**Background**

Builders of fixtures and handling machines need a compact pneumatic cylinder that clamps, lifts and pushes small tools without letting them turn. A plain cylinder needs a separate guide beside it, which rarely fits. We want a non-rotating, short-stroke, double-acting air cylinder, sold as one unit.

**Goals**

- Bore size 40 mm, stroke 80 mm.
- At 6 bar, before seal friction: push 754 N, pull at least 600 N.
- Lift 38 kg on its axis at 6 bar.
- Run at 500 mm/s unloaded and 150 mm/s with 38 kg, stopping itself at both ends without metal striking metal.
- Carry a 30 N side force at one tool screw, which is 0.5 N·m about the axis. At full stroke the tool may turn 1.5° at most.
- Let an electrical position switch be added later without opening the cylinder.
- Last 5 million double strokes without relubrication.

**Constraints**

- Retracted length up to 160 mm, cross-section within 65 x 65 mm, mass up to 0.8 kg.
- Filtered, unoiled air at 1 to 10 bar; -20 to +80 °C, indoors.
- Host plate: M5 holes at the corners of a 42 mm square. Two screws on a diagonal are enough, and must be reachable with the cylinder complete.
- Two G1/8 ports (ISO 228) on one side, for fittings with studs up to 9 mm long.
- Tool: two M5 screws 33 mm apart and a 17 mm centring spigot, 2.5 mm long.
- 2,000 a year, at a works cost below €45.
- The maker is a medium-sized pneumatics firm with machining, grinding and assembly. Its suppliers cover castings, forgings, pressings, sintered parts, mouldings, extrusions, tube, heat treatment, coatings and standard parts.

The designer's answer:

**What the ends of the stroke do to it**

A 40 mm bore has 1,257 mm², so 6 bar pushes 754 N and 10 bar pushes 1,257 N. A 12 mm rod leaves 1,144 mm² for the return, or 686 N. A 20 mm rod would leave 565 N, below the 600 N asked.

The steady push is not the worst load. Stopping 38 kg from 150 mm/s takes 0.43 J; I size for 0.5 J, with the air still pushing and the load's weight behind it. At 10 bar that is 1,630 N still driving into the stop.

Adjustable air cushions would handle this, but each end then needs a spear, a check seal and a needle screw. The €45 aim rules them out. I put a moulded polyurethane ring in each face of the piston, with pads standing 2.5 mm proud. From ½kx² = 500 + 1,630x (N and mm), anything softer than about 1.5 kN/mm would use all 2.5 mm. I expect about 1.7 kN/mm from 90 Shore A, still to be tested. That gives 2.2 mm of travel and a 3.7 kN peak at 10 bar, and 1.7 mm at 6 bar.

The pads need gaps between them. An unbroken 29 mm ring resting on the cover would shut the air out of 660 mm². The remaining 596 mm² would push 358 N at 6 bar, and 38 kg weighs 373 N, so the cylinder would not start.

**Keeping the tool from turning**

A slide beside a plain cylinder is too wide: a 55 mm barrel and a 12 mm rail already make 67 mm. A polygonal rod needs no extra width, but it is hard to seal, and its play acts only about 5 mm from the axis.

The host's hole square suggests the answer. Two corners on one diagonal take the mounting screws; the other two take guide rods, 59.4 mm apart. A yoke across the front ties both to the piston rod and leaves the mounting screws in the open.

At full stroke each guide is a cantilever 96.8 mm long from the yoke to the middle of its bush. It carries 500 / 59.4 = 8.4 N. A 4.95 mm steel rod bends 0.45 mm, which turns the tool 0.9°; play adds about 0.05°. One guide alone would give 1.7°, and two rods 1 mm thinner 2.1°, so both fail. Around its tapped hole the rod sees 813 N·mm / 10.3 mm³ = 79 MPa. The piston rod's shake tilts yoke and guides together, and hardly bends them.

**Barrel and length**

Tie rods would need the four corners that are now taken, so a circlip holds each cover in the bore. At 3.7 kN the circlip presses on its groove with 24 MPa over 157 mm², and at the 5.2 kN that I allow cold cushions, with 33 MPa. The land outside the groove is only 1.5 mm long, where DIN 472 gives 3.8 mm for full load. At 5.2 kN its root bends with about 70 MPa, and more at the corner. If the endurance test cracks it, the land must grow.

The length adds up as follows: 9.5 mm per cover with its circlip, 2.5 mm per cushion, a 15.5 mm piston and 80 mm of stroke make a 119.5 mm body. The yoke starts 12.5 mm above it and is 12 mm thick, so the whole is 144 mm long.

The body is a 6063-T6 extrusion. Its section is about 1,275 mm², or 0.41 kg before end machining; in steel it would weigh 1.2 kg and break the mass limit alone. The die gives the corner lobes, the port rib and three switch channels at no machining cost, and 2,000 a year spread its price thinly. Milling the same shape from block would spend the cost aim on chips. Away from the ports, the wall beside the bore is at least 3.2 mm, about 6 MPa at 10 bar.

The bore is honed to 40.04 mm, and hard anodising closes it into H8. That gives the seals a hard, smooth wall for a life without relubrication. Aluminium also lets the field of a ring magnet on the piston reach a switch in any channel.

Each port ends in a flat floor about 1 mm from the bore, with a 3 mm passage into the room round the cushion. The thread runs out into an undercut, so 9 mm studs screw home. At 500 mm/s the air moves at about 90 m/s in the passage, well below the speed of sound.

**Carrying the side load**

The rod runs in a sintered bronze bush 10 mm long in the front cover. An acetal band at the piston's rear end is the second support, 18.8 mm behind the bush at full stroke. A 30 N force at the tool face acts 110 mm ahead of the bush. That puts 176 N on the band and 206 N on the bush, or 1.7 MPa. With the widest H8 bore the band bears at a tilt of 0.0034 rad, before the rod cocks in its bush at 0.04 / 10 = 0.004.

**Stopping the load through the yoke**

At the outer stop the load pulls on the yoke's two tool screws, and a yoke that cracks drops it. The cushions are hardest at -20 °C. I allow them 10 kN/mm there, which at 10 bar stops 38 kg in 0.52 mm with a peak of 5.19 kN. Less the air's push, the load pulls with 5.19 - 1.26 = 3.93 kN. Half of that, 13.9 mm outside the grip of the centre screw's head, bends the yoke with 27 N·m.

A yoke 20 mm wide and 10 mm thick keeps only 1.5 mm of wall each side of its 17 mm recess. It would see around 400 MPa if the tool adds no stiffness, and 250 MPa even at a 3.7 kN peak. Aluminium does not stand that for millions of strokes. So the yoke is 40 mm wide and 12 mm thick, which brings 27,300 N·mm / 604 mm³ = 45 MPa, and nearly as much reversed at the inner stop. The recess's edge may raise it by half, to 68 MPa. Bare 6061-T6 stands about 95 MPa for 500 million reversals; anodising takes some of that, so the endurance test has to confirm it.

The floor under the recess is 5 mm thick and sees about 52 MPa round the screw's head, where 3 mm would see 146 MPa. At 7 N·m the centre screw clamps with about 5.8 kN, so the joint stays shut. The heads of the mounting screws still pass 5 mm clear of the yoke.

**Pieces and their processes**

The covers and piston are turned from 6061-T6 bar. Their sealing and centring diameters would need turning even on a casting, so casting tools save little at this volume. The piston rod and guides are stainless 303, turned and ground, which needs no plating. The guide bushes are turned phosphor bronze. The yoke is milled from 6061-T6 bar. Only the cushion earns a mould, with 4,000 rings a year.

Bought parts are the seals, O-rings, rod bush, magnet, wear band, circlips, nut and screws. There is no wiring inside; the valve, hoses and flow restrictors belong to the host.

**Getting seals past edges**

The cover seats are 42 mm across. The piston seal is 40.7 mm free, so it passes the seat and circlip groove untouched and is squeezed in by a 20° cone. The rod's end has an 11 mm neck, inside the rod seal's 11.4 mm free lip, and then a similar cone.

Assembly runs in this order:

1. Press the guide bushes into the body. Fit the rear cover and its circlip.
2. Clamp the piston on the rod with an M8 nut at 10 N·m. Fit magnet, band, seal and cushions, then push the piston in from the front.
3. Press the rod bush into the front cover and fit its seals. Slide it over the rod and fit its circlip.
4. Press the guides into the yoke, screw them home and slide them into their bushes.
5. With the rod retracted, so that the guides place the yoke, tighten the centre screw to 7 N·m.

The nut and the three screws get thread locker, and the bore and rods are greased for life. For new piston and rod seals, the centre screw and front circlip come out and the piston follows.

**Check**

- Bore, stroke and push: met, 40 mm, 80 mm and 754 N. The cushions give under air pressure, adding about 0.8 mm of stroke at 6 bar.
- Pull: met, 686 N against 600 N.
- Lifting 38 kg: met, at half the push.
- Speeds and stops: missed at 80 °C with 38 kg and 10 bar, otherwise to be tested. The calculated travel is 2.2 of 2.5 mm at 10 bar, but polyurethane softens at 80 °C and the margin is small: losing an eighth of the 1.7 kN/mm uses it up, and 90 Shore A loses more. Before release the cushions need a stiffer grade, chosen by test to keep at least 2 kN/mm at 80 °C, which uses 1.9 of the 2.5 mm and leaves room for set and softer batches; it will stop the load harder in the cold, where the same test must show 10 kN/mm at most, for the yoke's sake. At 500 mm/s only about 3.5 kg may be carried.
- Side force and turning: met by calculation, about 1° against 1.5°. The extended yoke also shakes 0.3 to 0.4 mm each way, the price of so short a bearing base.
- Later switch: three channels take it from outside; whether the magnet works it through the wall is to be tested.
- 5 million double strokes: to be tested, once the stiffer cushions are chosen. By calculation the yoke sees 45 MPa, or about 68 MPa at its recess's edge, at a peak of 5.2 kN with 38 kg, 10 bar and cold cushions, without help from the tool. The 1 mm of wall outside each circlip groove, on three sides of the body, needs the endurance test too, at that same force. Wear over these 800 km of sliding, on one greasing and unoiled air, isn't worked out: in the widest H8 bore, 0.01 mm off the band already lets the rod cock in its bush. The test must therefore include the 30 N side force; if the band wears further, it and the bush must move apart, for which the length limit leaves 16 mm.
- Size: met, 144 mm long (limit 160) and 55 x 58 mm (limit 65 x 65).
- Mass: met by estimate, about 0.72 kg against 0.8 kg.
- Air and temperature: 10 bar met by the barrel's wall, at 6 MPa against a yield of at least 170 MPa; starting at 1 bar, and sealing at -20 and +80 °C, to be tested.
- Host plate, ports and tool: met, with two holes on the 42 mm square's diagonal, two G1/8 ports on one side, and M5 threads 33 mm apart about a 17 mm recess. The spigot has 3 mm of room above the centre screw. The host's M5 screws pass through 113.8 mm of body, so they must be about 125 mm long.
- Cost: not costed; suppliers' prices and machining times must be added up against the €45 before release. The extrusion, turned bar, circlips and moulded cushions serve it.

The gap between yoke and front cover closes to 6.5 mm, and to 4.4 mm as the cushion gives, so the host must guard it. That guard has to enclose the tool as well, so it is the host's part and not the cylinder's, and the instructions in the box must ask for it, which stays open until they are written. The model does not have the stiffer cushions yet: it still has those of 90 Shore A.

design.py (build123d, millimetres) builds the pieces and their assembly, and ends with product, the parts list, where each made piece names the folder of its shop programs. Its other words: bodies: what moves as one, the first standing still; joins: how the copies of a body hold; joints: a tree, each at 0 in the pose drawn; flexible: thin and springy; stops: copies that meet at the end of a range; order: each copy with the way it comes from, and how far; show: about six seconds of the product at work; stands: false if it is held, hung or bolted down; mounted: what a wall, door or bench holds; carries: the load of its use; yearly: how many are made in a year; spec: the ratings, loads, sizes and flows of such a product; drives: what moves each axis; tools: tool points with their payload; tolerances: datums, sizes and fits that matter, by piece.

FILE: design.py
"""Non-rotating short-stroke air cylinder: double acting, magnetic piston, bore 40, stroke 80."""

import math

from build123d import *


# Cylinder
BORE = 40  # H8, honed to Ra 0.2 and hard anodised
HONED_D = BORE + 0.04  # before the coat, which closes it into H8
STROKE = 80
BODY_L = 39.5 + STROKE
RATED_BAR = 6
MOST_BAR = 10
RUN_PLAY = 0.04  # off the piston rod, in its bush
EDGE = 0.3  # broken edges
RIM_BREAK = 0.2  # at the mouths of counterbores
LEAD = 0.5  # lead-in chamfers
SEAL_LEAD_ANGLE = 20  # the cones that squeeze the seals as they go in: bore, piston hole and rod end
SEAL_LEAD_SLOPE = math.tan(math.radians(SEAL_LEAD_ANGLE))

# Extruded section
BODY_W = 55
CORE_W = 46.5
CORE_R = 0.4
HOLE_PITCH = 42
CORNER_HOLE_D = 5.8
LOBE_FLAT = 6
LOBE_R = 2
RIB_OUT = 30.5
RIB_W = 17.5
RIB_ROOT_W = 19
RAIL_OUT = 27
RAIL_W = 17.5
SLOT_W = 14  # channel for a reed switch's holder
SLOT_MOUTH = 12
LIP_T = 1.5

# Mounting holes, for ISO 4762 M5 screws
MOUNT_BORE_D = 9
MOUNT_BORE_DEPTH = 5.7
MOUNTS = [(-HOLE_PITCH / 2, HOLE_PITCH / 2), (HOLE_PITCH / 2, -HOLE_PITCH / 2)]
GUIDES = [(-HOLE_PITCH / 2, -HOLE_PITCH / 2), (HOLE_PITCH / 2, HOLE_PITCH / 2)]

# Ports, ISO 228 G1/8
PORT_FROM_END = 11
PORT_D = 9.728
PORT_PITCH = 0.907
PORT_MOUTH_D = 10
PORT_CORE_D = 8.8
PORT_DEPTH = 9.5
PORT_RELIEF_D = 10  # the thread runs out into this undercut at full form, so that studs up to 9 long screw home
PORT_RELIEF_W = 3
PASSAGE_D = 3
PASSAGE_OFFSET = 0.5  # toward the end, so that the piston seal never reaches it
PORT_LEVELS = [PORT_FROM_END, BODY_L - PORT_FROM_END]
PASSAGE_LEVELS = [PORT_LEVELS[0] - PASSAGE_OFFSET, PORT_LEVELS[1] + PASSAGE_OFFSET]

# Cover seats, with grooves for DIN 472 circlips 42 x 1.75. All seals are smaller than the seat, and pass the groove untouched.
SEAT_D = 42
SEAT_DEPTH = 5
BORE_LEAD = 0.5
BORE_LEAD_L = BORE_LEAD / SEAL_LEAD_SLOPE
CLIP_LAND = 1.5
CLIP_GROOVE_D = 44.5
CLIP_GROOVE_W = 1.85
CLIP_T = 1.75
CLIP_BACK = 4.1
CLIP_OFFSET = 0.9
CLIP_LUG = 5.2
CLIP_LUG_ANGLE = 46
CLIP_GAP = 10.4
CLIP_EYE_D = 2.5
CLIP_EYE_R = 19.3
CLIP_EYE_ANGLE = 30

# Both covers: a flange in the seat, and a pilot that centres and seals in the bore
CLIP_ROOM = 0.05  # the cover stops short of the groove, so that the circlip always springs in
COVER_SUNK = CLIP_LAND + CLIP_GROOVE_W + CLIP_ROOM
COVER_D = SEAT_D - 0.1
FLANGE_T = SEAT_DEPTH - COVER_SUNK
FLANGE_BREAK = 0.2
PILOT_D = BORE - 0.07
PILOT_L = 4.5
COVER_T = FLANGE_T + PILOT_L
COVER_RING = (37, 1.5)  # O-ring, bore and cord
COVER_GROOVE_D = 37.6
COVER_GROOVE_W = 2
COVER_GROOVE_Z = FLANGE_T + 1.5  # past the bore's lead-in

# Rear cover
NUT_POCKET_D = 17  # clears the piston nut, even with the cushion pressed flat
NUT_POCKET_DEPTH = 3

# Front cover
BOSS_D = 28
BOSS_PROUD = 6
BOSS_H = BOSS_PROUD + COVER_SUNK
BOSS_CHAMFER = 1
BOSS_ROOT_R = 0.8
WIPER_HOLE_D = 14
SEAL_LIP_T = 1.2
ROD_SEAL_D = 18
ROD_SEAL_W = 4
ROD_HOLE_D = 12.5
ROD_BUSH_D = 14
ROD_BUSH_L = 10
ROD_BUSH_SEAT_L = 9  # the rest stands out into the cushion ring's hole
ROD_BUSH_PRESS = 0.03  # as sold, r7

# Cushion ring, TPU 90 Shore A, about 1.7 kN/mm
CUSHION_D = 29
CUSHION_HOLE_D = 19
CUSHION_BASE = 2.5
BEAD_D = 30
BEAD_GROOVE_W = 1.3
BEAD_H = 1.2
PADS = 8
PAD_H = 2.5  # the cushion's travel before metal meets metal
PAD_GAP = 1.2
PAD_DRAFT = 0.1

# Piston. From the rear: wear band, magnet and seal, each in a groove of its own.
PISTON_Z = SEAT_DEPTH + PILOT_L + PAD_H
PISTON_L = BODY_L - STROKE - 2 * PISTON_Z
PISTON_D = 39.4
BAND_GROOVE_D = 37
BAND_GROOVE_W = 4
BAND_Z = 3.2  # its middle, about 19 behind the rod bush's at full stroke
BAND_PLAY = 0.05  # so little that the band bears before the rod can cock in its bush
MAGNET_D = 39
MAGNET_GROOVE_D = 31
MAGNET_GROOVE_W = 3
MAGNET_Z = PISTON_L / 2
SEAL_GROOVE_D = 32
SEAL_GROOVE_W = 3.25
SEAL_Z = 12
PISTON_GROOVES = {"wear band": (BAND_GROOVE_D, BAND_Z, BAND_GROOVE_W), "magnet": (MAGNET_GROOVE_D, MAGNET_Z, MAGNET_GROOVE_W),
                  "seal": (SEAL_GROOVE_D, SEAL_Z, SEAL_GROOVE_W)}
RING_PLAY = 0.1
RING_SPLIT = 1
PISTON_HOLE_D = 8.5
PISTON_HOLE_LEAD = 0.4
PISTON_HOLE_LEAD_L = PISTON_HOLE_LEAD / SEAL_LEAD_SLOPE
NUT_RECESS_D = CUSHION_HOLE_D
NUT_RECESS_DEPTH = 5
PISTON_WEB = PISTON_L - NUT_RECESS_DEPTH - CUSHION_BASE

# Piston rod, of cold-drawn bar (Rp0.2 400 MPa)
ROD_D = 12
ROD_PROUD = 12.5
ROD_Z = PISTON_Z + PISTON_L - CUSHION_BASE
ROD_L = BODY_L + ROD_PROUD - ROD_Z
NECK_D = 11  # carries the spanner flats, and passes inside the rod seal's free lip
NECK_L = 3  # so short that the wiper stays on the rod when the rear cushion gives
ROD_LEAD_L = (ROD_D - RUN_PLAY - NECK_D) / 2 / SEAL_LEAD_SLOPE
SHOULDER_BREAK = 0.15
ROD_THREAD = (6, 1)  # M6
ROD_THREAD_L = 10
ROD_MOUTH_D = 6.3
ROD_DRILL_L = 13
FLATS_AF = 10  # for a 10 mm spanner
FLATS_L = 3.5  # they run out in the cone, still inside the free lip
SPIGOT_THREAD = (8, 1.25)  # M8
SPIGOT_D = PISTON_HOLE_D - RUN_PLAY
SPIGOT_L = 15.7
SPIGOT_PILOT_L = 5.2
SPIGOT_CHAMFER = 0.9
RELIEF_D = 6.2
RELIEF_W = 2.5
SPIGOT_RING = (6.5, 1)  # O-ring, bore and cord
SPIGOT_GROOVE_D = 6.9
SPIGOT_GROOVE_W = 1.3
NUT_AF = 13  # ISO 4032 M8
NUT_T = 6.8

# Yoke
YOKE_Z = BODY_L + ROD_PROUD
YOKE_ANGLE = 45
YOKE_L = 72
YOKE_W = 40  # stands the stops at 5.2 kN, and leaves the mounting screws in the open
YOKE_T = 12
YOKE_TIP = 5
RECESS_D = 17
RECESS_DEPTH = 7
RECESS_ROOT_R = 1  # the floor is bent at each end of the stroke
CENTRE_HOLE_D = 6.6
TOOL_PITCH = 33
TOOL_THREAD = (5, 0.8)  # M5
TOOL_MOUTH_D = 5.3
GUIDE_SPAN = HOLE_PITCH * math.sqrt(2)
GUIDE_SCREW_BORE_D = 6.5
GUIDE_SCREW_BORE_DEPTH = 6
GUIDE_SCREW_HOLE_D = 3.2  # ISO 273 fine
POCKET_DEPTH = 4.5  # a reamed seat for each guide rod
POCKET_FOOT_D = 4.9  # the seat's last stretch stays as drilled
POCKET_FOOT_L = 0.5

# Guide rods and their bushes
GUIDE_D = 5
GUIDE_PLAY = 0.05  # off the rod, in its bush
GUIDE_PRESS = 0.02  # r6 on the end that is pressed into the yoke: the seat takes the bending, the screw only keeps it home
GUIDE_NOSE_D = 4.85  # leads that end in, and bears on the seat's floor with its whole face
GUIDE_L = 115  # 18 stays in the body at full stroke
GUIDE_THREAD = (3, 0.5)  # M3
GUIDE_THREAD_L = 7.5
GUIDE_DRILL_L = 9.5
BUSH_D = 9
BUSH_PRESS = 0.035
BUSH_LIMITS = (0.023, 0.038)  # s7 in the body's H7 seat, so that the bush stays tight at 80 C
BUSH_L = 8
BUSH_SUNK = 0.3
BUSH_SEAT_DEPTH = BUSH_L + BUSH_SUNK

# Socket screws: thread, length, head diameter, head height, key, socket depth
CENTRE_SCREW = (ROD_THREAD[0], 12, 10, 4, 4, 3)  # DIN 7984 M6 x 12
GUIDE_SCREW = (GUIDE_THREAD[0], 8, 5.5, 3, 2.5, 1.65)  # ISO 4762 M3 x 8
SOCKET_MOUTH_D = 5  # the cone that bevels the centre screw's socket
SOCKET_MOUTH_DEPTH = 1.5

# Rod seal as sold, on the diameter
LIP_OVERSIZE = 0.6
LIP_TIP = 1.4
LIP_BEVEL = 0.3
HEEL_PLAY = 0.4
WIPER_PROUD = 0.4

# Piston seal as sold: a foot and a narrow stem with a round crown
FOOT_W = 3
FOOT_H = 1.2
FOOT_UNDERSIZE = 0.2
CROWN_W = 2
CROWN_OVERSIZE = 0.7

DRILL_POINT = 140
ON_FLOOR = (Align.CENTER, Align.CENTER, Align.MIN)


def up(z, x=0, y=0, turn=0):
    return Location((x, y, z), (0, 0, turn))


def down(z):
    return Location((0, 0, z), (0, 180, 0))


def half_section(*corners):
    """A sketch through corners (diameter, z), to revolve about z."""
    with BuildSketch(Plane.XZ) as sketch:
        with BuildLine():
            Polyline(*[(d / 2, z) for d, z in corners], close=True)
        make_face()
    return sketch.sketch


def band(inner_d, outer_d, z, width):
    """The half section of a groove or ring from z upward."""
    return half_section((inner_d, z), (outer_d, z), (outer_d, z + width), (inner_d, z + width))


def circles(part, d, z):
    """The round edges of diameter d at height z."""
    return [e for e in part.edges().filter_by(GeomType.CIRCLE) if abs(2 * e.radius - d) < 1e-4 and abs(e.arc_center.Z - z) < 1e-4]


def tapped_hole(top, thread, mouth_d, thread_l, drill_l):
    """The half section of a blind tapped hole, from its chamfered mouth down to the drill's point."""
    d, pitch = thread
    core = d - pitch
    point = core / 2 / math.tan(math.radians(DRILL_POINT / 2))
    return half_section((0, top), (mouth_d, top), (d, top - (mouth_d - d) / 2), (d, top - thread_l), (core, top - thread_l),
                        (core, top - drill_l), (0, top - drill_l - point))


def body_outline():
    """The outside of the extrusion: a square core, four lobes, the port rib and three switch channels."""
    core, side = CORE_W / 2, BODY_W / 2
    near, far = (HOLE_PITCH - LOBE_FLAT) / 2, (HOLE_PITCH + LOBE_FLAT) / 2
    foot = near - (side - core)  # the lobes' flanks slope at 45 degrees
    with BuildSketch() as outline:
        Rectangle(CORE_W, CORE_W)
        with PolarLocations(0, 4):
            Polygon((core, foot), (side, near), (side, far), (far, side), (near, side), (foot, core), align=None)
        Polygon((-RIB_ROOT_W / 2, -core), (-RIB_W / 2, -RIB_OUT), (RIB_W / 2, -RIB_OUT), (RIB_ROOT_W / 2, -core), align=None)
        with PolarLocations((core + RAIL_OUT) / 2, 3, angular_range=270):
            Rectangle(RAIL_OUT - core, RAIL_W)
            Rectangle(RAIL_OUT - core, SLOT_MOUTH, mode=Mode.SUBTRACT)
            with Locations((-LIP_T / 2, 0)):
                Rectangle(RAIL_OUT - core - LIP_T, SLOT_W, mode=Mode.SUBTRACT)
        corners = outline.vertices()
        lobe_corners = [v for v in corners if math.isclose(max(abs(v.X), abs(v.Y)), side)]
        fillet([v for v in corners if v not in lobe_corners], CORE_R)
        fillet([v for v in outline.vertices() if math.isclose(max(abs(v.X), abs(v.Y)), side)], LOBE_R)
    return outline.sketch


def make_body():
    with BuildPart() as body:
        extrude(body_outline(), BODY_L)
        Hole(HONED_D / 2)
        with Locations(*MOUNTS, *GUIDES):
            Hole(CORNER_HOLE_D / 2)

        # Cover seat, lead-in for the O-ring and the piston seal, and circlip groove, alike at both ends
        seat = half_section((0, 0), (SEAT_D + 2 * EDGE, 0), (SEAT_D, EDGE), (SEAT_D, SEAT_DEPTH), (BORE + 2 * BORE_LEAD, SEAT_DEPTH),
                            (BORE, SEAT_DEPTH + BORE_LEAD_L), (0, SEAT_DEPTH + BORE_LEAD_L))
        for cut in (seat, band(BORE, CLIP_GROOVE_D, CLIP_LAND, CLIP_GROOVE_W)):
            revolve(cut, Axis.Z, mode=Mode.SUBTRACT)
            revolve(cut.mirror(Plane.XY.offset(BODY_L / 2)), Axis.Z, mode=Mode.SUBTRACT)

        # Mounting counterbores and the guide bushes' seats
        with Locations(Plane.XY.offset(BODY_L)):
            with Locations(*MOUNTS):
                CounterSinkHole(MOUNT_BORE_D / 2, MOUNT_BORE_D / 2 + RIM_BREAK, MOUNT_BORE_DEPTH, 90)
            with Locations(*GUIDES):
                CounterSinkHole(BUSH_D / 2, BUSH_D / 2 + EDGE, BUSH_SEAT_DEPTH, 90)
        with Locations(*MOUNTS), Locations(down(0)):  # for mounting from the rear
            CounterSinkHole(MOUNT_BORE_D / 2, MOUNT_BORE_D / 2 + RIM_BREAK, MOUNT_BORE_DEPTH, 90)

        # G1/8 ports, each with a passage into its chamber
        with Locations(Plane.XZ.offset(RIB_OUT)):
            with Locations(*[(0, z) for z in PORT_LEVELS]):
                CounterSinkHole(PORT_D / 2, PORT_MOUTH_D / 2, PORT_DEPTH, 90)
                with Locations((0, 0, -PORT_DEPTH)):
                    Cylinder(PORT_RELIEF_D / 2, PORT_RELIEF_W, align=ON_FLOOR, mode=Mode.SUBTRACT)
            with Locations(*[(0, z) for z in PASSAGE_LEVELS]):
                Hole(PASSAGE_D / 2, RIB_OUT)
    return body.part


def cover_disc():
    """What both covers share, from the circlip's face at z = 0 inward: flange, and pilot with its O-ring groove. The pilot's face stops the cushion."""
    with BuildPart() as disc:
        Cylinder(COVER_D / 2, FLANGE_T, align=ON_FLOOR)
        chamfer(disc.edges().filter_by(GeomType.CIRCLE), FLANGE_BREAK)
        Cylinder(PILOT_D / 2, COVER_T, align=ON_FLOOR)
        chamfer(circles(disc, PILOT_D, COVER_T), EDGE)
        revolve(band(COVER_GROOVE_D, SEAT_D, COVER_GROOVE_Z, COVER_GROOVE_W), Axis.Z, mode=Mode.SUBTRACT)
    return disc.part


def make_rear_cover():
    with BuildPart() as cover:
        add(cover_disc())
        with Locations((0, 0, COVER_T)):
            Hole(NUT_POCKET_D / 2, NUT_POCKET_DEPTH)
    return cover.part


def make_front_cover():
    with BuildPart() as cover:
        add(cover_disc())
        with BuildSketch():
            Circle(BOSS_D / 2)
        extrude(amount=-BOSS_H)
        chamfer(circles(cover, BOSS_D, -BOSS_H), BOSS_CHAMFER)
        fillet(circles(cover, BOSS_D, 0), BOSS_ROOT_R)

        # Rod hole, seat of the bush, groove of the rod seal and the opening for its wiper
        with Locations((0, 0, COVER_T)):
            CounterBoreHole(ROD_HOLE_D / 2, ROD_BUSH_D / 2, ROD_BUSH_SEAT_L)
        revolve(band(0, ROD_SEAL_D, SEAL_LIP_T - BOSS_H, ROD_SEAL_W), Axis.Z, mode=Mode.SUBTRACT)
        revolve(band(0, WIPER_HOLE_D, -BOSS_H, SEAL_LIP_T), Axis.Z, mode=Mode.SUBTRACT)
        chamfer(circles(cover, ROD_BUSH_D, COVER_T), LEAD)
        chamfer(circles(cover, WIPER_HOLE_D, -BOSS_H), EDGE)
    return cover.part


def make_cushion_ring():
    top = CUSHION_BASE + PAD_H
    with BuildPart() as ring:
        # The bead on its rim snaps under a lip in the piston's face
        revolve(half_section((CUSHION_HOLE_D, 0), (BEAD_D - 2 * LEAD, 0), (BEAD_D, LEAD), (BEAD_D, BEAD_H), (CUSHION_D, BEAD_H),
                             (CUSHION_D, CUSHION_BASE), (CUSHION_D - 2 * PAD_DRAFT, top), (CUSHION_HOLE_D + 2 * PAD_DRAFT, top)), Axis.Z)
        # Air reaches the whole piston face through the gaps between the pads
        with BuildSketch(Plane.YZ):
            Polygon((-PAD_GAP / 2, CUSHION_BASE), (PAD_GAP / 2, CUSHION_BASE), (PAD_GAP / 2 + PAD_DRAFT, top), (-PAD_GAP / 2 - PAD_DRAFT, top), align=None)
        gap = extrude(amount=CUSHION_D, mode=Mode.PRIVATE)
        with PolarLocations(0, PADS):
            add(gap, mode=Mode.SUBTRACT)
    return ring.part


def make_piston():
    with BuildPart() as piston:
        Cylinder(PISTON_D / 2, PISTON_L, align=ON_FLOOR)
        chamfer(piston.edges().filter_by(GeomType.CIRCLE), EDGE)
        for d, middle, width in PISTON_GROOVES.values():
            revolve(band(d, BORE, middle - width / 2, width), Axis.Z, mode=Mode.SUBTRACT)

        # An undercut seat for a cushion ring in each face; the rod's shoulder bears on the front one's floor
        for cut in (band(0, CUSHION_D, 0, CUSHION_BASE), band(0, BEAD_D, CUSHION_BASE - BEAD_GROOVE_W, BEAD_GROOVE_W)):
            revolve(cut, Axis.Z, mode=Mode.SUBTRACT)
            revolve(cut.mirror(Plane.XY.offset(PISTON_L / 2)), Axis.Z, mode=Mode.SUBTRACT)
        Cylinder(NUT_RECESS_D / 2, NUT_RECESS_DEPTH, align=ON_FLOOR, mode=Mode.SUBTRACT)
        Hole(PISTON_HOLE_D / 2)
        chamfer(circles(piston, CUSHION_D, 0) + circles(piston, CUSHION_D, PISTON_L), EDGE)
        with Locations((0, 0, PISTON_L - CUSHION_BASE)):  # lead-in for the spigot's O-ring
            CounterSinkHole(PISTON_HOLE_D / 2, PISTON_HOLE_D / 2 + PISTON_HOLE_LEAD, PISTON_WEB, 2 * SEAL_LEAD_ANGLE)
    return piston.part


def make_piston_rod():
    d, thread_d = ROD_D - RUN_PLAY, SPIGOT_THREAD[0]
    relief_end, neck = -SPIGOT_PILOT_L - RELIEF_W, ROD_L - NECK_L
    with BuildPart() as rod:
        # The piston's shoulder is at z = 0
        revolve(half_section((0, -SPIGOT_L), (thread_d - 2 * SPIGOT_CHAMFER, -SPIGOT_L), (thread_d, SPIGOT_CHAMFER - SPIGOT_L),
                             (thread_d, relief_end), (RELIEF_D, relief_end), (RELIEF_D, -SPIGOT_PILOT_L), (SPIGOT_D, -SPIGOT_PILOT_L),
                             (SPIGOT_D, 0), (d, 0), (d, neck - ROD_LEAD_L), (NECK_D, neck), (NECK_D, ROD_L), (0, ROD_L)), Axis.Z)
        chamfer(circles(rod, d, 0), SHOULDER_BREAK)
        chamfer(circles(rod, NECK_D, ROD_L), EDGE)
        revolve(band(SPIGOT_GROOVE_D, ROD_D, -(SPIGOT_PILOT_L + SPIGOT_GROOVE_W) / 2, SPIGOT_GROOVE_W), Axis.Z, mode=Mode.SUBTRACT)
        revolve(tapped_hole(ROD_L, ROD_THREAD, ROD_MOUTH_D, ROD_THREAD_L, ROD_DRILL_L), Axis.Z, mode=Mode.SUBTRACT)
        with BuildSketch(Plane.XY.offset(ROD_L)):
            Circle(ROD_D)
            Rectangle(2 * ROD_D, FLATS_AF, mode=Mode.SUBTRACT)
        extrude(amount=-FLATS_L, mode=Mode.SUBTRACT)
    return rod.part


def yoke_corners():
    """The yoke's outline, anticlockwise: its 45 degree ends follow the body's sides."""
    shoulder = YOKE_L / 2 - (YOKE_W - YOKE_TIP) / 2
    end = [(shoulder, -YOKE_W / 2), (YOKE_L / 2, -YOKE_TIP / 2), (YOKE_L / 2, YOKE_TIP / 2), (shoulder, YOKE_W / 2)]
    return end + [(-x, -y) for x, y in end]


def make_yoke():
    tool_face, underside = up(YOKE_T), down(0)
    with BuildPart() as yoke:
        with BuildSketch():
            Polygon(*yoke_corners(), align=None)
        extrude(amount=YOKE_T)
        chamfer(yoke.edges().filter_by(Plane.XY), EDGE)
        with Locations(tool_face):
            CounterBoreHole(CENTRE_HOLE_D / 2, RECESS_D / 2, RECESS_DEPTH)
            with GridLocations(GUIDE_SPAN, 0, 2, 1):
                CounterBoreHole(GUIDE_SCREW_HOLE_D / 2, GUIDE_SCREW_BORE_D / 2, GUIDE_SCREW_BORE_DEPTH)
        with Locations(tool_face, underside), GridLocations(TOOL_PITCH, 0, 2, 1):  # for the tool's M5 screws
            CounterSinkHole(TOOL_THREAD[0] / 2, TOOL_MOUTH_D / 2, counter_sink_angle=90)
        with Locations(underside), GridLocations(GUIDE_SPAN, 0, 2, 1):
            CounterSinkHole(GUIDE_D / 2, GUIDE_D / 2 + EDGE, POCKET_DEPTH - POCKET_FOOT_L, 90)
            Hole(POCKET_FOOT_D / 2, POCKET_DEPTH)
        chamfer(circles(yoke, RECESS_D, YOKE_T) + circles(yoke, GUIDE_SCREW_BORE_D, YOKE_T), RIM_BREAK)
        fillet(circles(yoke, RECESS_D, YOKE_T - RECESS_DEPTH), RECESS_ROOT_R)
    return yoke.part


def make_guide_rod():
    running_d, pressed_d = GUIDE_D - GUIDE_PLAY, GUIDE_D + GUIDE_PRESS
    step, nose = GUIDE_L - POCKET_DEPTH, GUIDE_L - POCKET_FOOT_L
    with BuildPart() as rod:
        revolve(half_section((0, 0), (running_d, 0), (running_d, step), (pressed_d, step), (pressed_d, nose - EDGE), (GUIDE_NOSE_D, nose),
                             (GUIDE_NOSE_D, GUIDE_L), (0, GUIDE_L)), Axis.Z)
        chamfer(circles(rod, running_d, 0), LEAD)
        revolve(tapped_hole(GUIDE_L, GUIDE_THREAD, GUIDE_SCREW_HOLE_D, GUIDE_THREAD_L, GUIDE_DRILL_L), Axis.Z, mode=Mode.SUBTRACT)
    return rod.part


def make_guide_bush():
    with BuildPart() as bush:
        Cylinder((BUSH_D + BUSH_PRESS) / 2, BUSH_L, align=ON_FLOOR)
        chamfer(bush.edges().filter_by(GeomType.CIRCLE), LEAD)
        with Locations((0, 0, BUSH_L)):
            CounterSinkHole(GUIDE_D / 2, GUIDE_D / 2 + LEAD, counter_sink_angle=90)
    return bush.part


# Bought parts


def make_rod_bush():
    with BuildPart() as bush:
        revolve(band(ROD_D, ROD_BUSH_D + ROD_BUSH_PRESS, 0, ROD_BUSH_L), Axis.Z)
        chamfer(bush.edges().filter_by(GeomType.CIRCLE), EDGE)
    return bush.part


def u_cup(inner_d, outer_d, height):
    """The half section of a U-cup with its heel at z = 0. Its lips are drawn free, into the faces that they seal on."""
    waist, tip = height / 2, height - LIP_BEVEL
    inner_lip, outer_lip = inner_d - LIP_OVERSIZE, outer_d + LIP_OVERSIZE
    inner_heel, outer_heel = inner_d + HEEL_PLAY, outer_d - HEEL_PLAY
    return half_section((inner_heel, 0), (outer_heel, 0), (outer_heel, waist), (outer_lip, tip), (outer_lip - LIP_TIP, height),
                        ((inner_d + outer_d) / 2, waist), (inner_lip + LIP_TIP, height), (inner_lip, tip), (inner_heel, waist))


def make_rod_seal():
    wiper_d = WIPER_HOLE_D - RING_PLAY
    with BuildPart() as seal:
        revolve(u_cup(ROD_D, ROD_SEAL_D, ROD_SEAL_W - LIP_BEVEL), Axis.Z)
        revolve(half_section((ROD_D + HEEL_PLAY, 0), (wiper_d, 0), (wiper_d, -SEAL_LIP_T), (ROD_D - LIP_OVERSIZE / 2, -SEAL_LIP_T - WIPER_PROUD)), Axis.Z)
    return seal.part


def make_piston_seal():
    """It seals both ways. Drawn free, into the groove's floor and the bore."""
    inner, outer = (SEAL_GROOVE_D - FOOT_UNDERSIZE) / 2, (BORE + CROWN_OVERSIZE) / 2
    with BuildPart() as seal:
        with BuildSketch(Plane.XZ):
            with Locations((inner + FOOT_H / 2, 0)):
                Rectangle(FOOT_H, FOOT_W)
            with Locations(((inner + outer) / 2, 0)):
                SlotOverall(outer - inner, CROWN_W)
        revolve(axis=Axis.Z)
    return seal.part


def split_ring(inner_d, outer_d, width):
    with BuildPart() as ring:
        revolve(band(inner_d, outer_d, -width / 2, width), Axis.Z)
        Box(outer_d, RING_SPLIT, 2 * width, align=(Align.MIN, Align.CENTER, Align.CENTER), mode=Mode.SUBTRACT)
    return ring.part


def make_magnet_ring():
    return split_ring(MAGNET_GROOVE_D, MAGNET_D, MAGNET_GROOVE_W - RING_PLAY)


def make_wear_band():
    return split_ring(BAND_GROOVE_D, BORE - BAND_PLAY, BAND_GROOVE_W - RING_PLAY)


def o_ring(bore, cord):
    with BuildPart() as ring:
        Torus((bore + cord) / 2, cord / 2)
    return ring.part


def make_cover_o_ring():
    return o_ring(*COVER_RING)


def make_spigot_o_ring():
    return o_ring(*SPIGOT_RING)


def make_circlip():
    """As it sits in its groove, with the gap toward -y."""
    outer = CLIP_GROOVE_D / 2
    lug_end = Vector(0, CLIP_LUG - outer).rotate(Axis.Z, CLIP_LUG_ANGLE)
    lug_heel = Vector(0, -outer).rotate(Axis.Z, CLIP_LUG_ANGLE + CLIP_EYE_ANGLE / 2)
    with BuildSketch() as lugs:
        Polygon((0, -CLIP_GROOVE_D), (CLIP_GROOVE_D, -CLIP_GROOVE_D), lug_heel, lug_end, (0, 0), align=None)
        Circle(outer, mode=Mode.INTERSECT)
        Circle(outer - CLIP_LUG, mode=Mode.SUBTRACT)
        mirror(about=Plane.YZ)
    with BuildPart() as clip:
        with BuildSketch():
            Circle(outer)
            with Locations((0, -CLIP_OFFSET)):
                Circle(outer - CLIP_BACK + CLIP_OFFSET, mode=Mode.SUBTRACT)
            add(lugs.sketch)
            Rectangle(CLIP_GAP, CLIP_GROOVE_D, align=(Align.CENTER, Align.MAX), mode=Mode.SUBTRACT)
            with PolarLocations(CLIP_EYE_R, 2, -90 - CLIP_EYE_ANGLE, 4 * CLIP_EYE_ANGLE):
                Circle(CLIP_EYE_D / 2, mode=Mode.SUBTRACT)
        extrude(amount=CLIP_T)
    return clip.part


def make_piston_nut():
    with BuildPart() as nut:
        with BuildSketch():
            RegularPolygon(NUT_AF / 2, 6, major_radius=False)
        extrude(amount=NUT_T)
        Hole(SPIGOT_THREAD[0] / 2)
    return nut.part


def socket_screw(d, length, head_d, head_h, key, socket_depth):
    with BuildPart() as screw:
        Cylinder(head_d / 2, head_h, align=ON_FLOOR)
        fillet(circles(screw, head_d, head_h), d / 10)
        with BuildSketch():
            Circle(d / 2)
        extrude(amount=-length)
        chamfer(circles(screw, d, -length), d / 10)
        with BuildSketch(Plane.XY.offset(head_h)):
            RegularPolygon(key / 2, 6, major_radius=False)
        extrude(amount=-socket_depth, mode=Mode.SUBTRACT)
    return screw.part


def make_centre_screw():
    top = CENTRE_SCREW[3]
    with BuildPart() as screw:
        add(socket_screw(*CENTRE_SCREW))
        revolve(half_section((0, top), (SOCKET_MOUTH_D, top), (0, top - SOCKET_MOUTH_DEPTH)), Axis.Z, mode=Mode.SUBTRACT)
    return screw.part


def make_guide_screw():
    return socket_screw(*GUIDE_SCREW)


if __name__ == "__main__":
    cover_o_ring, cushion_ring, circlip = make_cover_o_ring(), make_cushion_ring(), make_circlip()
    guide_bush, guide_rod, guide_screw = make_guide_bush(), make_guide_rod(), make_guide_screw()
    rear, front = up(COVER_SUNK), down(BODY_L - COVER_SUNK)
    assembly = Compound(children=[
        up(0) * make_body(),  # Body-1
        *[up(BODY_L - BUSH_SEAT_DEPTH, x, y) * guide_bush for x, y in GUIDES],  # Guide bush
        rear * make_rear_cover(),  # Rear cover-1
        front * make_front_cover(),  # Front cover-1
        *[end * up(COVER_GROOVE_Z + COVER_GROOVE_W / 2) * cover_o_ring for end in (rear, front)],  # Cover O-ring
        *[end * up(-CLIP_ROOM - CLIP_T) * circlip for end in (rear, front)],  # Circlip
        front * up(COVER_T - ROD_BUSH_SEAT_L) * make_rod_bush(),  # Rod bush-1
        front * up(SEAL_LIP_T - BOSS_H) * make_rod_seal(),  # Rod seal-1
        up(PISTON_Z) * make_piston(),  # Piston-1
        up(PISTON_Z + SEAL_Z) * make_piston_seal(),  # Piston seal-1
        down(PISTON_Z + CUSHION_BASE) * cushion_ring,  # Cushion ring-1
        up(ROD_Z) * cushion_ring,  # Cushion ring-2
        up(PISTON_Z + MAGNET_Z) * make_magnet_ring(),  # Magnet ring-1
        up(PISTON_Z + BAND_Z, turn=180) * make_wear_band(),  # Wear band-1
        up(ROD_Z, turn=YOKE_ANGLE) * make_piston_rod(),  # Piston rod-1
        up(ROD_Z - SPIGOT_PILOT_L / 2) * make_spigot_o_ring(),  # Spigot O-ring-1
        up(ROD_Z - PISTON_WEB - NUT_T) * make_piston_nut(),  # Piston nut-1
        up(YOKE_Z, turn=YOKE_ANGLE) * make_yoke(),  # Yoke-1
        *[up(YOKE_Z + POCKET_DEPTH - GUIDE_L, x, y) * guide_rod for x, y in GUIDES],  # Guide rod
        *[up(YOKE_Z + YOKE_T - GUIDE_SCREW_BORE_DEPTH, x, y) * guide_screw for x, y in GUIDES],  # Guide screw
        up(YOKE_Z + YOKE_T - RECESS_DEPTH) * make_centre_screw(),  # Centre screw-1
    ])

FACE_Z = YOKE_Z + YOKE_T
PUSH_PER_BAR = math.pi * BORE**2 / 4 / 10  # newtons
RATED_PUSH = round(RATED_BAR * PUSH_PER_BAR)
WORK_LOAD = RATED_PUSH / 2
SIDE_LOAD = 30
UP, DOWN = [0, 0, 1], [0, 0, -1]

product = {
    "name": "Non-rotating short-stroke pneumatic cylinder, bore 40, stroke 80",
    "yearly": 2000,
    "pieces": {
        "Body": {"folder": "body", "material": "aluminium 6063-T6", "finish": "anodised aluminium"},
        "Front cover": {"folder": "front_cover", "material": "aluminium 6061-T6", "finish": "grey anodised aluminium"},
        "Rear cover": {"folder": "rear_cover", "material": "aluminium 6061-T6", "finish": "grey anodised aluminium"},
        "Piston": {"folder": "piston", "material": "aluminium 6061-T6", "finish": "aluminium"},
        "Piston rod": {"folder": "piston_rod", "material": "stainless steel 303", "finish": "stainless steel",
                       "threads": [{"male": True, "d": SPIGOT_THREAD[0], "pitch": SPIGOT_THREAD[1],
                                    "from": [0, 0, -SPIGOT_L], "to": [0, 0, -SPIGOT_PILOT_L - RELIEF_W]}]},
        "Yoke": {"folder": "yoke", "material": "aluminium 6061-T6", "finish": "anodised aluminium"},
        "Guide rod": {"folder": "guide_rod", "material": "stainless steel 303", "finish": "stainless steel"},
        "Guide bush": {"folder": "guide_bush", "material": "phosphor bronze", "finish": "bronze"},
        "Cushion ring": {"folder": "cushion_ring", "material": "TPU", "finish": "#d9c27a plastic"},
        "Rod bush": {"bought": "sintered bronze plain bush 12 x 14 x 10, oil filled",
                     "material": "sintered bronze", "finish": "bronze", "grams": 2.8},
        "Rod seal": {"bought": "polyurethane U-cup rod seal with wiper lip 12 x 18 x 4", "material": "TPU", "finish": "black rubber", "grams": 0.6},
        "Piston seal": {"bought": "NBR double-acting pneumatic piston seal 40 x 32 x 3", "material": "rubber NBR", "finish": "black rubber", "grams": 1.4},
        "Magnet ring": {"bought": "split magnet ring 39 x 31 x 3, rubber-bonded ferrite",
                        "material": "rubber NBR", "finish": "#4a3b34 plastic", "grams": 4.6},
        "Wear band": {"bought": "split piston guide ring 40 x 37 x 4, acetal",
                      "material": "acetal (POM)", "finish": "white plastic", "grams": 1, "flexible": True},
        "Cover O-ring": {"bought": "ORING 37x1.5", "material": "rubber NBR"},
        "Spigot O-ring": {"bought": "ORING 6.5x1", "material": "rubber NBR"},
        "Circlip": {"bought": "DIN 472 internal circlip 42 x 1.75",
                    "material": "spring steel", "finish": "blackened steel", "grams": 5.4, "flexible": True},
        "Piston nut": {"bought": "ISO4032 M8", "finish": "zinc steel"},
        "Guide screw": {"bought": "ISO4762 M3x8", "finish": "blackened steel"},
        "Centre screw": {"bought": "DIN 7984 low-head socket cap screw M6x12", "material": "steel", "finish": "zinc steel", "grams": 4.7,
                         "threads": [{"male": True, "d": ROD_THREAD[0], "pitch": ROD_THREAD[1], "from": [0, 0, 0], "to": [0, 0, -CENTRE_SCREW[1]]}]},
    },
    "bodies": {
        "barrel": ["Body-1"],
        "slide": ["Piston-1", "Piston seal-1", "Magnet ring-1", "Wear band-1", "Piston rod-1", "Spigot O-ring-1", "Piston nut-1",
                  "Cushion ring-1", "Cushion ring-2", "Yoke-1", "Guide rod-1", "Guide rod-2", "Guide screw-1", "Guide screw-2", "Centre screw-1"],
    },
    "joins": [
        ["Guide bush-1", "Body-1", "press"],
        ["Guide bush-2", "Body-1", "press"],
        ["Rod bush-1", "Front cover-1", "press"],
        ["Guide rod-1", "Yoke-1", "press"],
        ["Guide rod-2", "Yoke-1", "press"],
        ["Circlip-1", "Body-1", "snap"],
        ["Circlip-2", "Body-1", "snap"],
        ["Cushion ring-1", "Piston-1", "snap"],
        ["Cushion ring-2", "Piston-1", "snap"],
        ["Wear band-1", "Piston-1", "snap"],
    ],
    # Only their press fits keep the bushes from being drawn out: s7 on the guide bushes, and the H7 seat that the sintered bush is sold for
    "tolerances": {
        "Guide bush": {"features": [{"at": [(BUSH_D + BUSH_PRESS) / 2, 0, BUSH_L / 2], "size": [round(limit - BUSH_PRESS, 3) for limit in BUSH_LIMITS]}]},
        "Front cover": {"features": [{"at": [ROD_BUSH_D / 2, 0, COVER_T - ROD_BUSH_SEAT_L / 2], "size": "H7"}]},
    },
    "joints": [{"name": "stroke", "type": "slide", "on": "barrel", "moves": "slide", "at": [0, 0, BODY_L], "axis": UP, "range": [0, STROKE]}],
    "stops": [
        {"joint": "stroke", "at": 0, "between": ["Cushion ring-1", "Rear cover-1"]},
        {"joint": "stroke", "at": STROKE, "between": ["Cushion ring-2", "Front cover-1"]},
    ],
    # Supply: filtered air, 1 to 10 bar, from the host's 5/2 valve. The rear port extends (754 N at 6 bar), the front port retracts (686 N).
    # Bore, rods and seals are greased for life with 3 g of NLGI 2 lithium grease, so the air needs no oil.
    # There are no electrics: the magnet works optional reed switches in the three channels.
    # the cushions take 0.5 J, which is 150 mm/s with the full payload
    # With the air still pushing and the payload's weight behind it, that uses 1.7 of their 2.5 mm at 6 bar, and 2.2 at 10 bar.
    "drives": [{"joint": "stroke", "by": ["Body-1", "Piston-1"],
                "rated": RATED_PUSH, "peak": round(MOST_BAR * PUSH_PER_BAR), "speed": 500, "brake": False}],
    "tools": [{"on": "Yoke-1", "at": [0, 0, FACE_Z], "payload_kg": round(WORK_LOAD / 9.81)}],
    "carries": [{"on": ["Yoke-1"], "newtons": WORK_LOAD}],
    "order": [
        {"put": ["Body-1"]},
        {"put": ["Guide bush-1", "Guide bush-2"], "from": UP, "travel": 15},
        {"group": "rear end", "steps": [
            {"put": ["Rear cover-1"]},
            {"put": ["Cover O-ring-1"], "from": UP, "travel": 12},
        ]},
        {"put": ["@rear end"], "from": DOWN, "travel": 20},
        {"put": ["Circlip-1"], "from": DOWN, "travel": 10},
        {"group": "piston and rod", "steps": [
            {"put": ["Piston rod-1"]},
            {"put": ["Spigot O-ring-1"], "from": DOWN, "travel": 20},
            {"put": ["Piston-1"], "from": DOWN, "travel": 25},
            {"put": ["Piston nut-1"], "from": DOWN, "travel": 15},
            {"put": ["Magnet ring-1"], "from": DOWN, "travel": 15},
            {"put": ["Wear band-1"], "from": DOWN, "travel": 15},
            {"put": ["Piston seal-1"], "from": UP, "travel": 115},
            {"put": ["Cushion ring-1"], "from": DOWN, "travel": 10},
            {"put": ["Cushion ring-2"], "from": UP, "travel": 115},
        ]},
        {"put": ["@piston and rod"], "from": UP, "travel": 115},
        {"group": "front end", "steps": [
            {"put": ["Front cover-1"]},
            {"put": ["Rod bush-1"], "from": DOWN, "travel": 15},
            {"put": ["Rod seal-1"], "from": UP, "travel": 10},
            {"put": ["Cover O-ring-2"], "from": DOWN, "travel": 12},
        ]},
        {"put": ["@front end"], "from": UP, "travel": 30},
        {"put": ["Circlip-2"], "from": UP, "travel": 20},
        {"group": "guide", "steps": [
            {"put": ["Yoke-1"]},
            {"put": ["Guide rod-1", "Guide rod-2"], "from": DOWN, "travel": 10},
            {"put": ["Guide screw-1", "Guide screw-2"], "from": UP, "travel": 20},
        ]},
        {"put": ["@guide"], "from": UP, "travel": 115},
        # With the rod retracted, so that the guides place the yoke on its end
        {"put": ["Centre screw-1"], "from": UP, "travel": 22},
    ],
    "show": [
        {"move": {"stroke": STROKE}, "seconds": 1.5},
        {"move": {"stroke": STROKE}, "seconds": 0.6},
        {"move": {"stroke": 0}, "seconds": 1.5},
        {"move": {"stroke": 0}, "seconds": 0.6},
        {"move": {"stroke": STROKE}, "seconds": 0.7},
        {"move": {"stroke": STROKE}, "seconds": 0.4},
        {"move": {"stroke": 0}, "seconds": 0.7},
    ],
    # In use two M5 screws of the host hold it, and the host guards the gap that closes under the yoke.
    "stands": False,
    "mounted": ["Body-1"],
    "spec": {
        "size": [BODY_W, BODY_W / 2 + RIB_OUT, FACE_Z],
        "grams": 720,
        "mates": [["Body-1", "G1/8"], ["Body-1", f"holes {HOLE_PITCH}"], ["Yoke-1", "M5"]],
        "loads": [{"in": "Body-1", "bar": MOST_BAR},
                  {"on": "Yoke-1", "newtons": SIDE_LOAD, "way": [1, -1, 0], "at": [TOOL_PITCH / 2 / math.sqrt(2)] * 2 + [FACE_Z]}],
        "work": [{"drive": "stroke", "by": "fluid", "out": "stroke", "travel": STROKE, "newtons": WORK_LOAD, "rated": RATED_PUSH}],
        "flows": [
            {"of": "air", "bar": MOST_BAR, "in": [0, 1 - RIB_OUT, PORT_LEVELS[0]],
             "out": [0, (CUSHION_D + BORE) / 4, PISTON_Z - PAD_H / 2], "open": {"stroke": 0}},
            {"of": "air", "bar": MOST_BAR, "in": [0, 1 - RIB_OUT, PORT_LEVELS[1]],
             "out": [0, (CUSHION_D + BORE) / 4, BODY_L - PISTON_Z + PAD_H / 2], "open": {"stroke": STROKE}},
        ],
    },
}
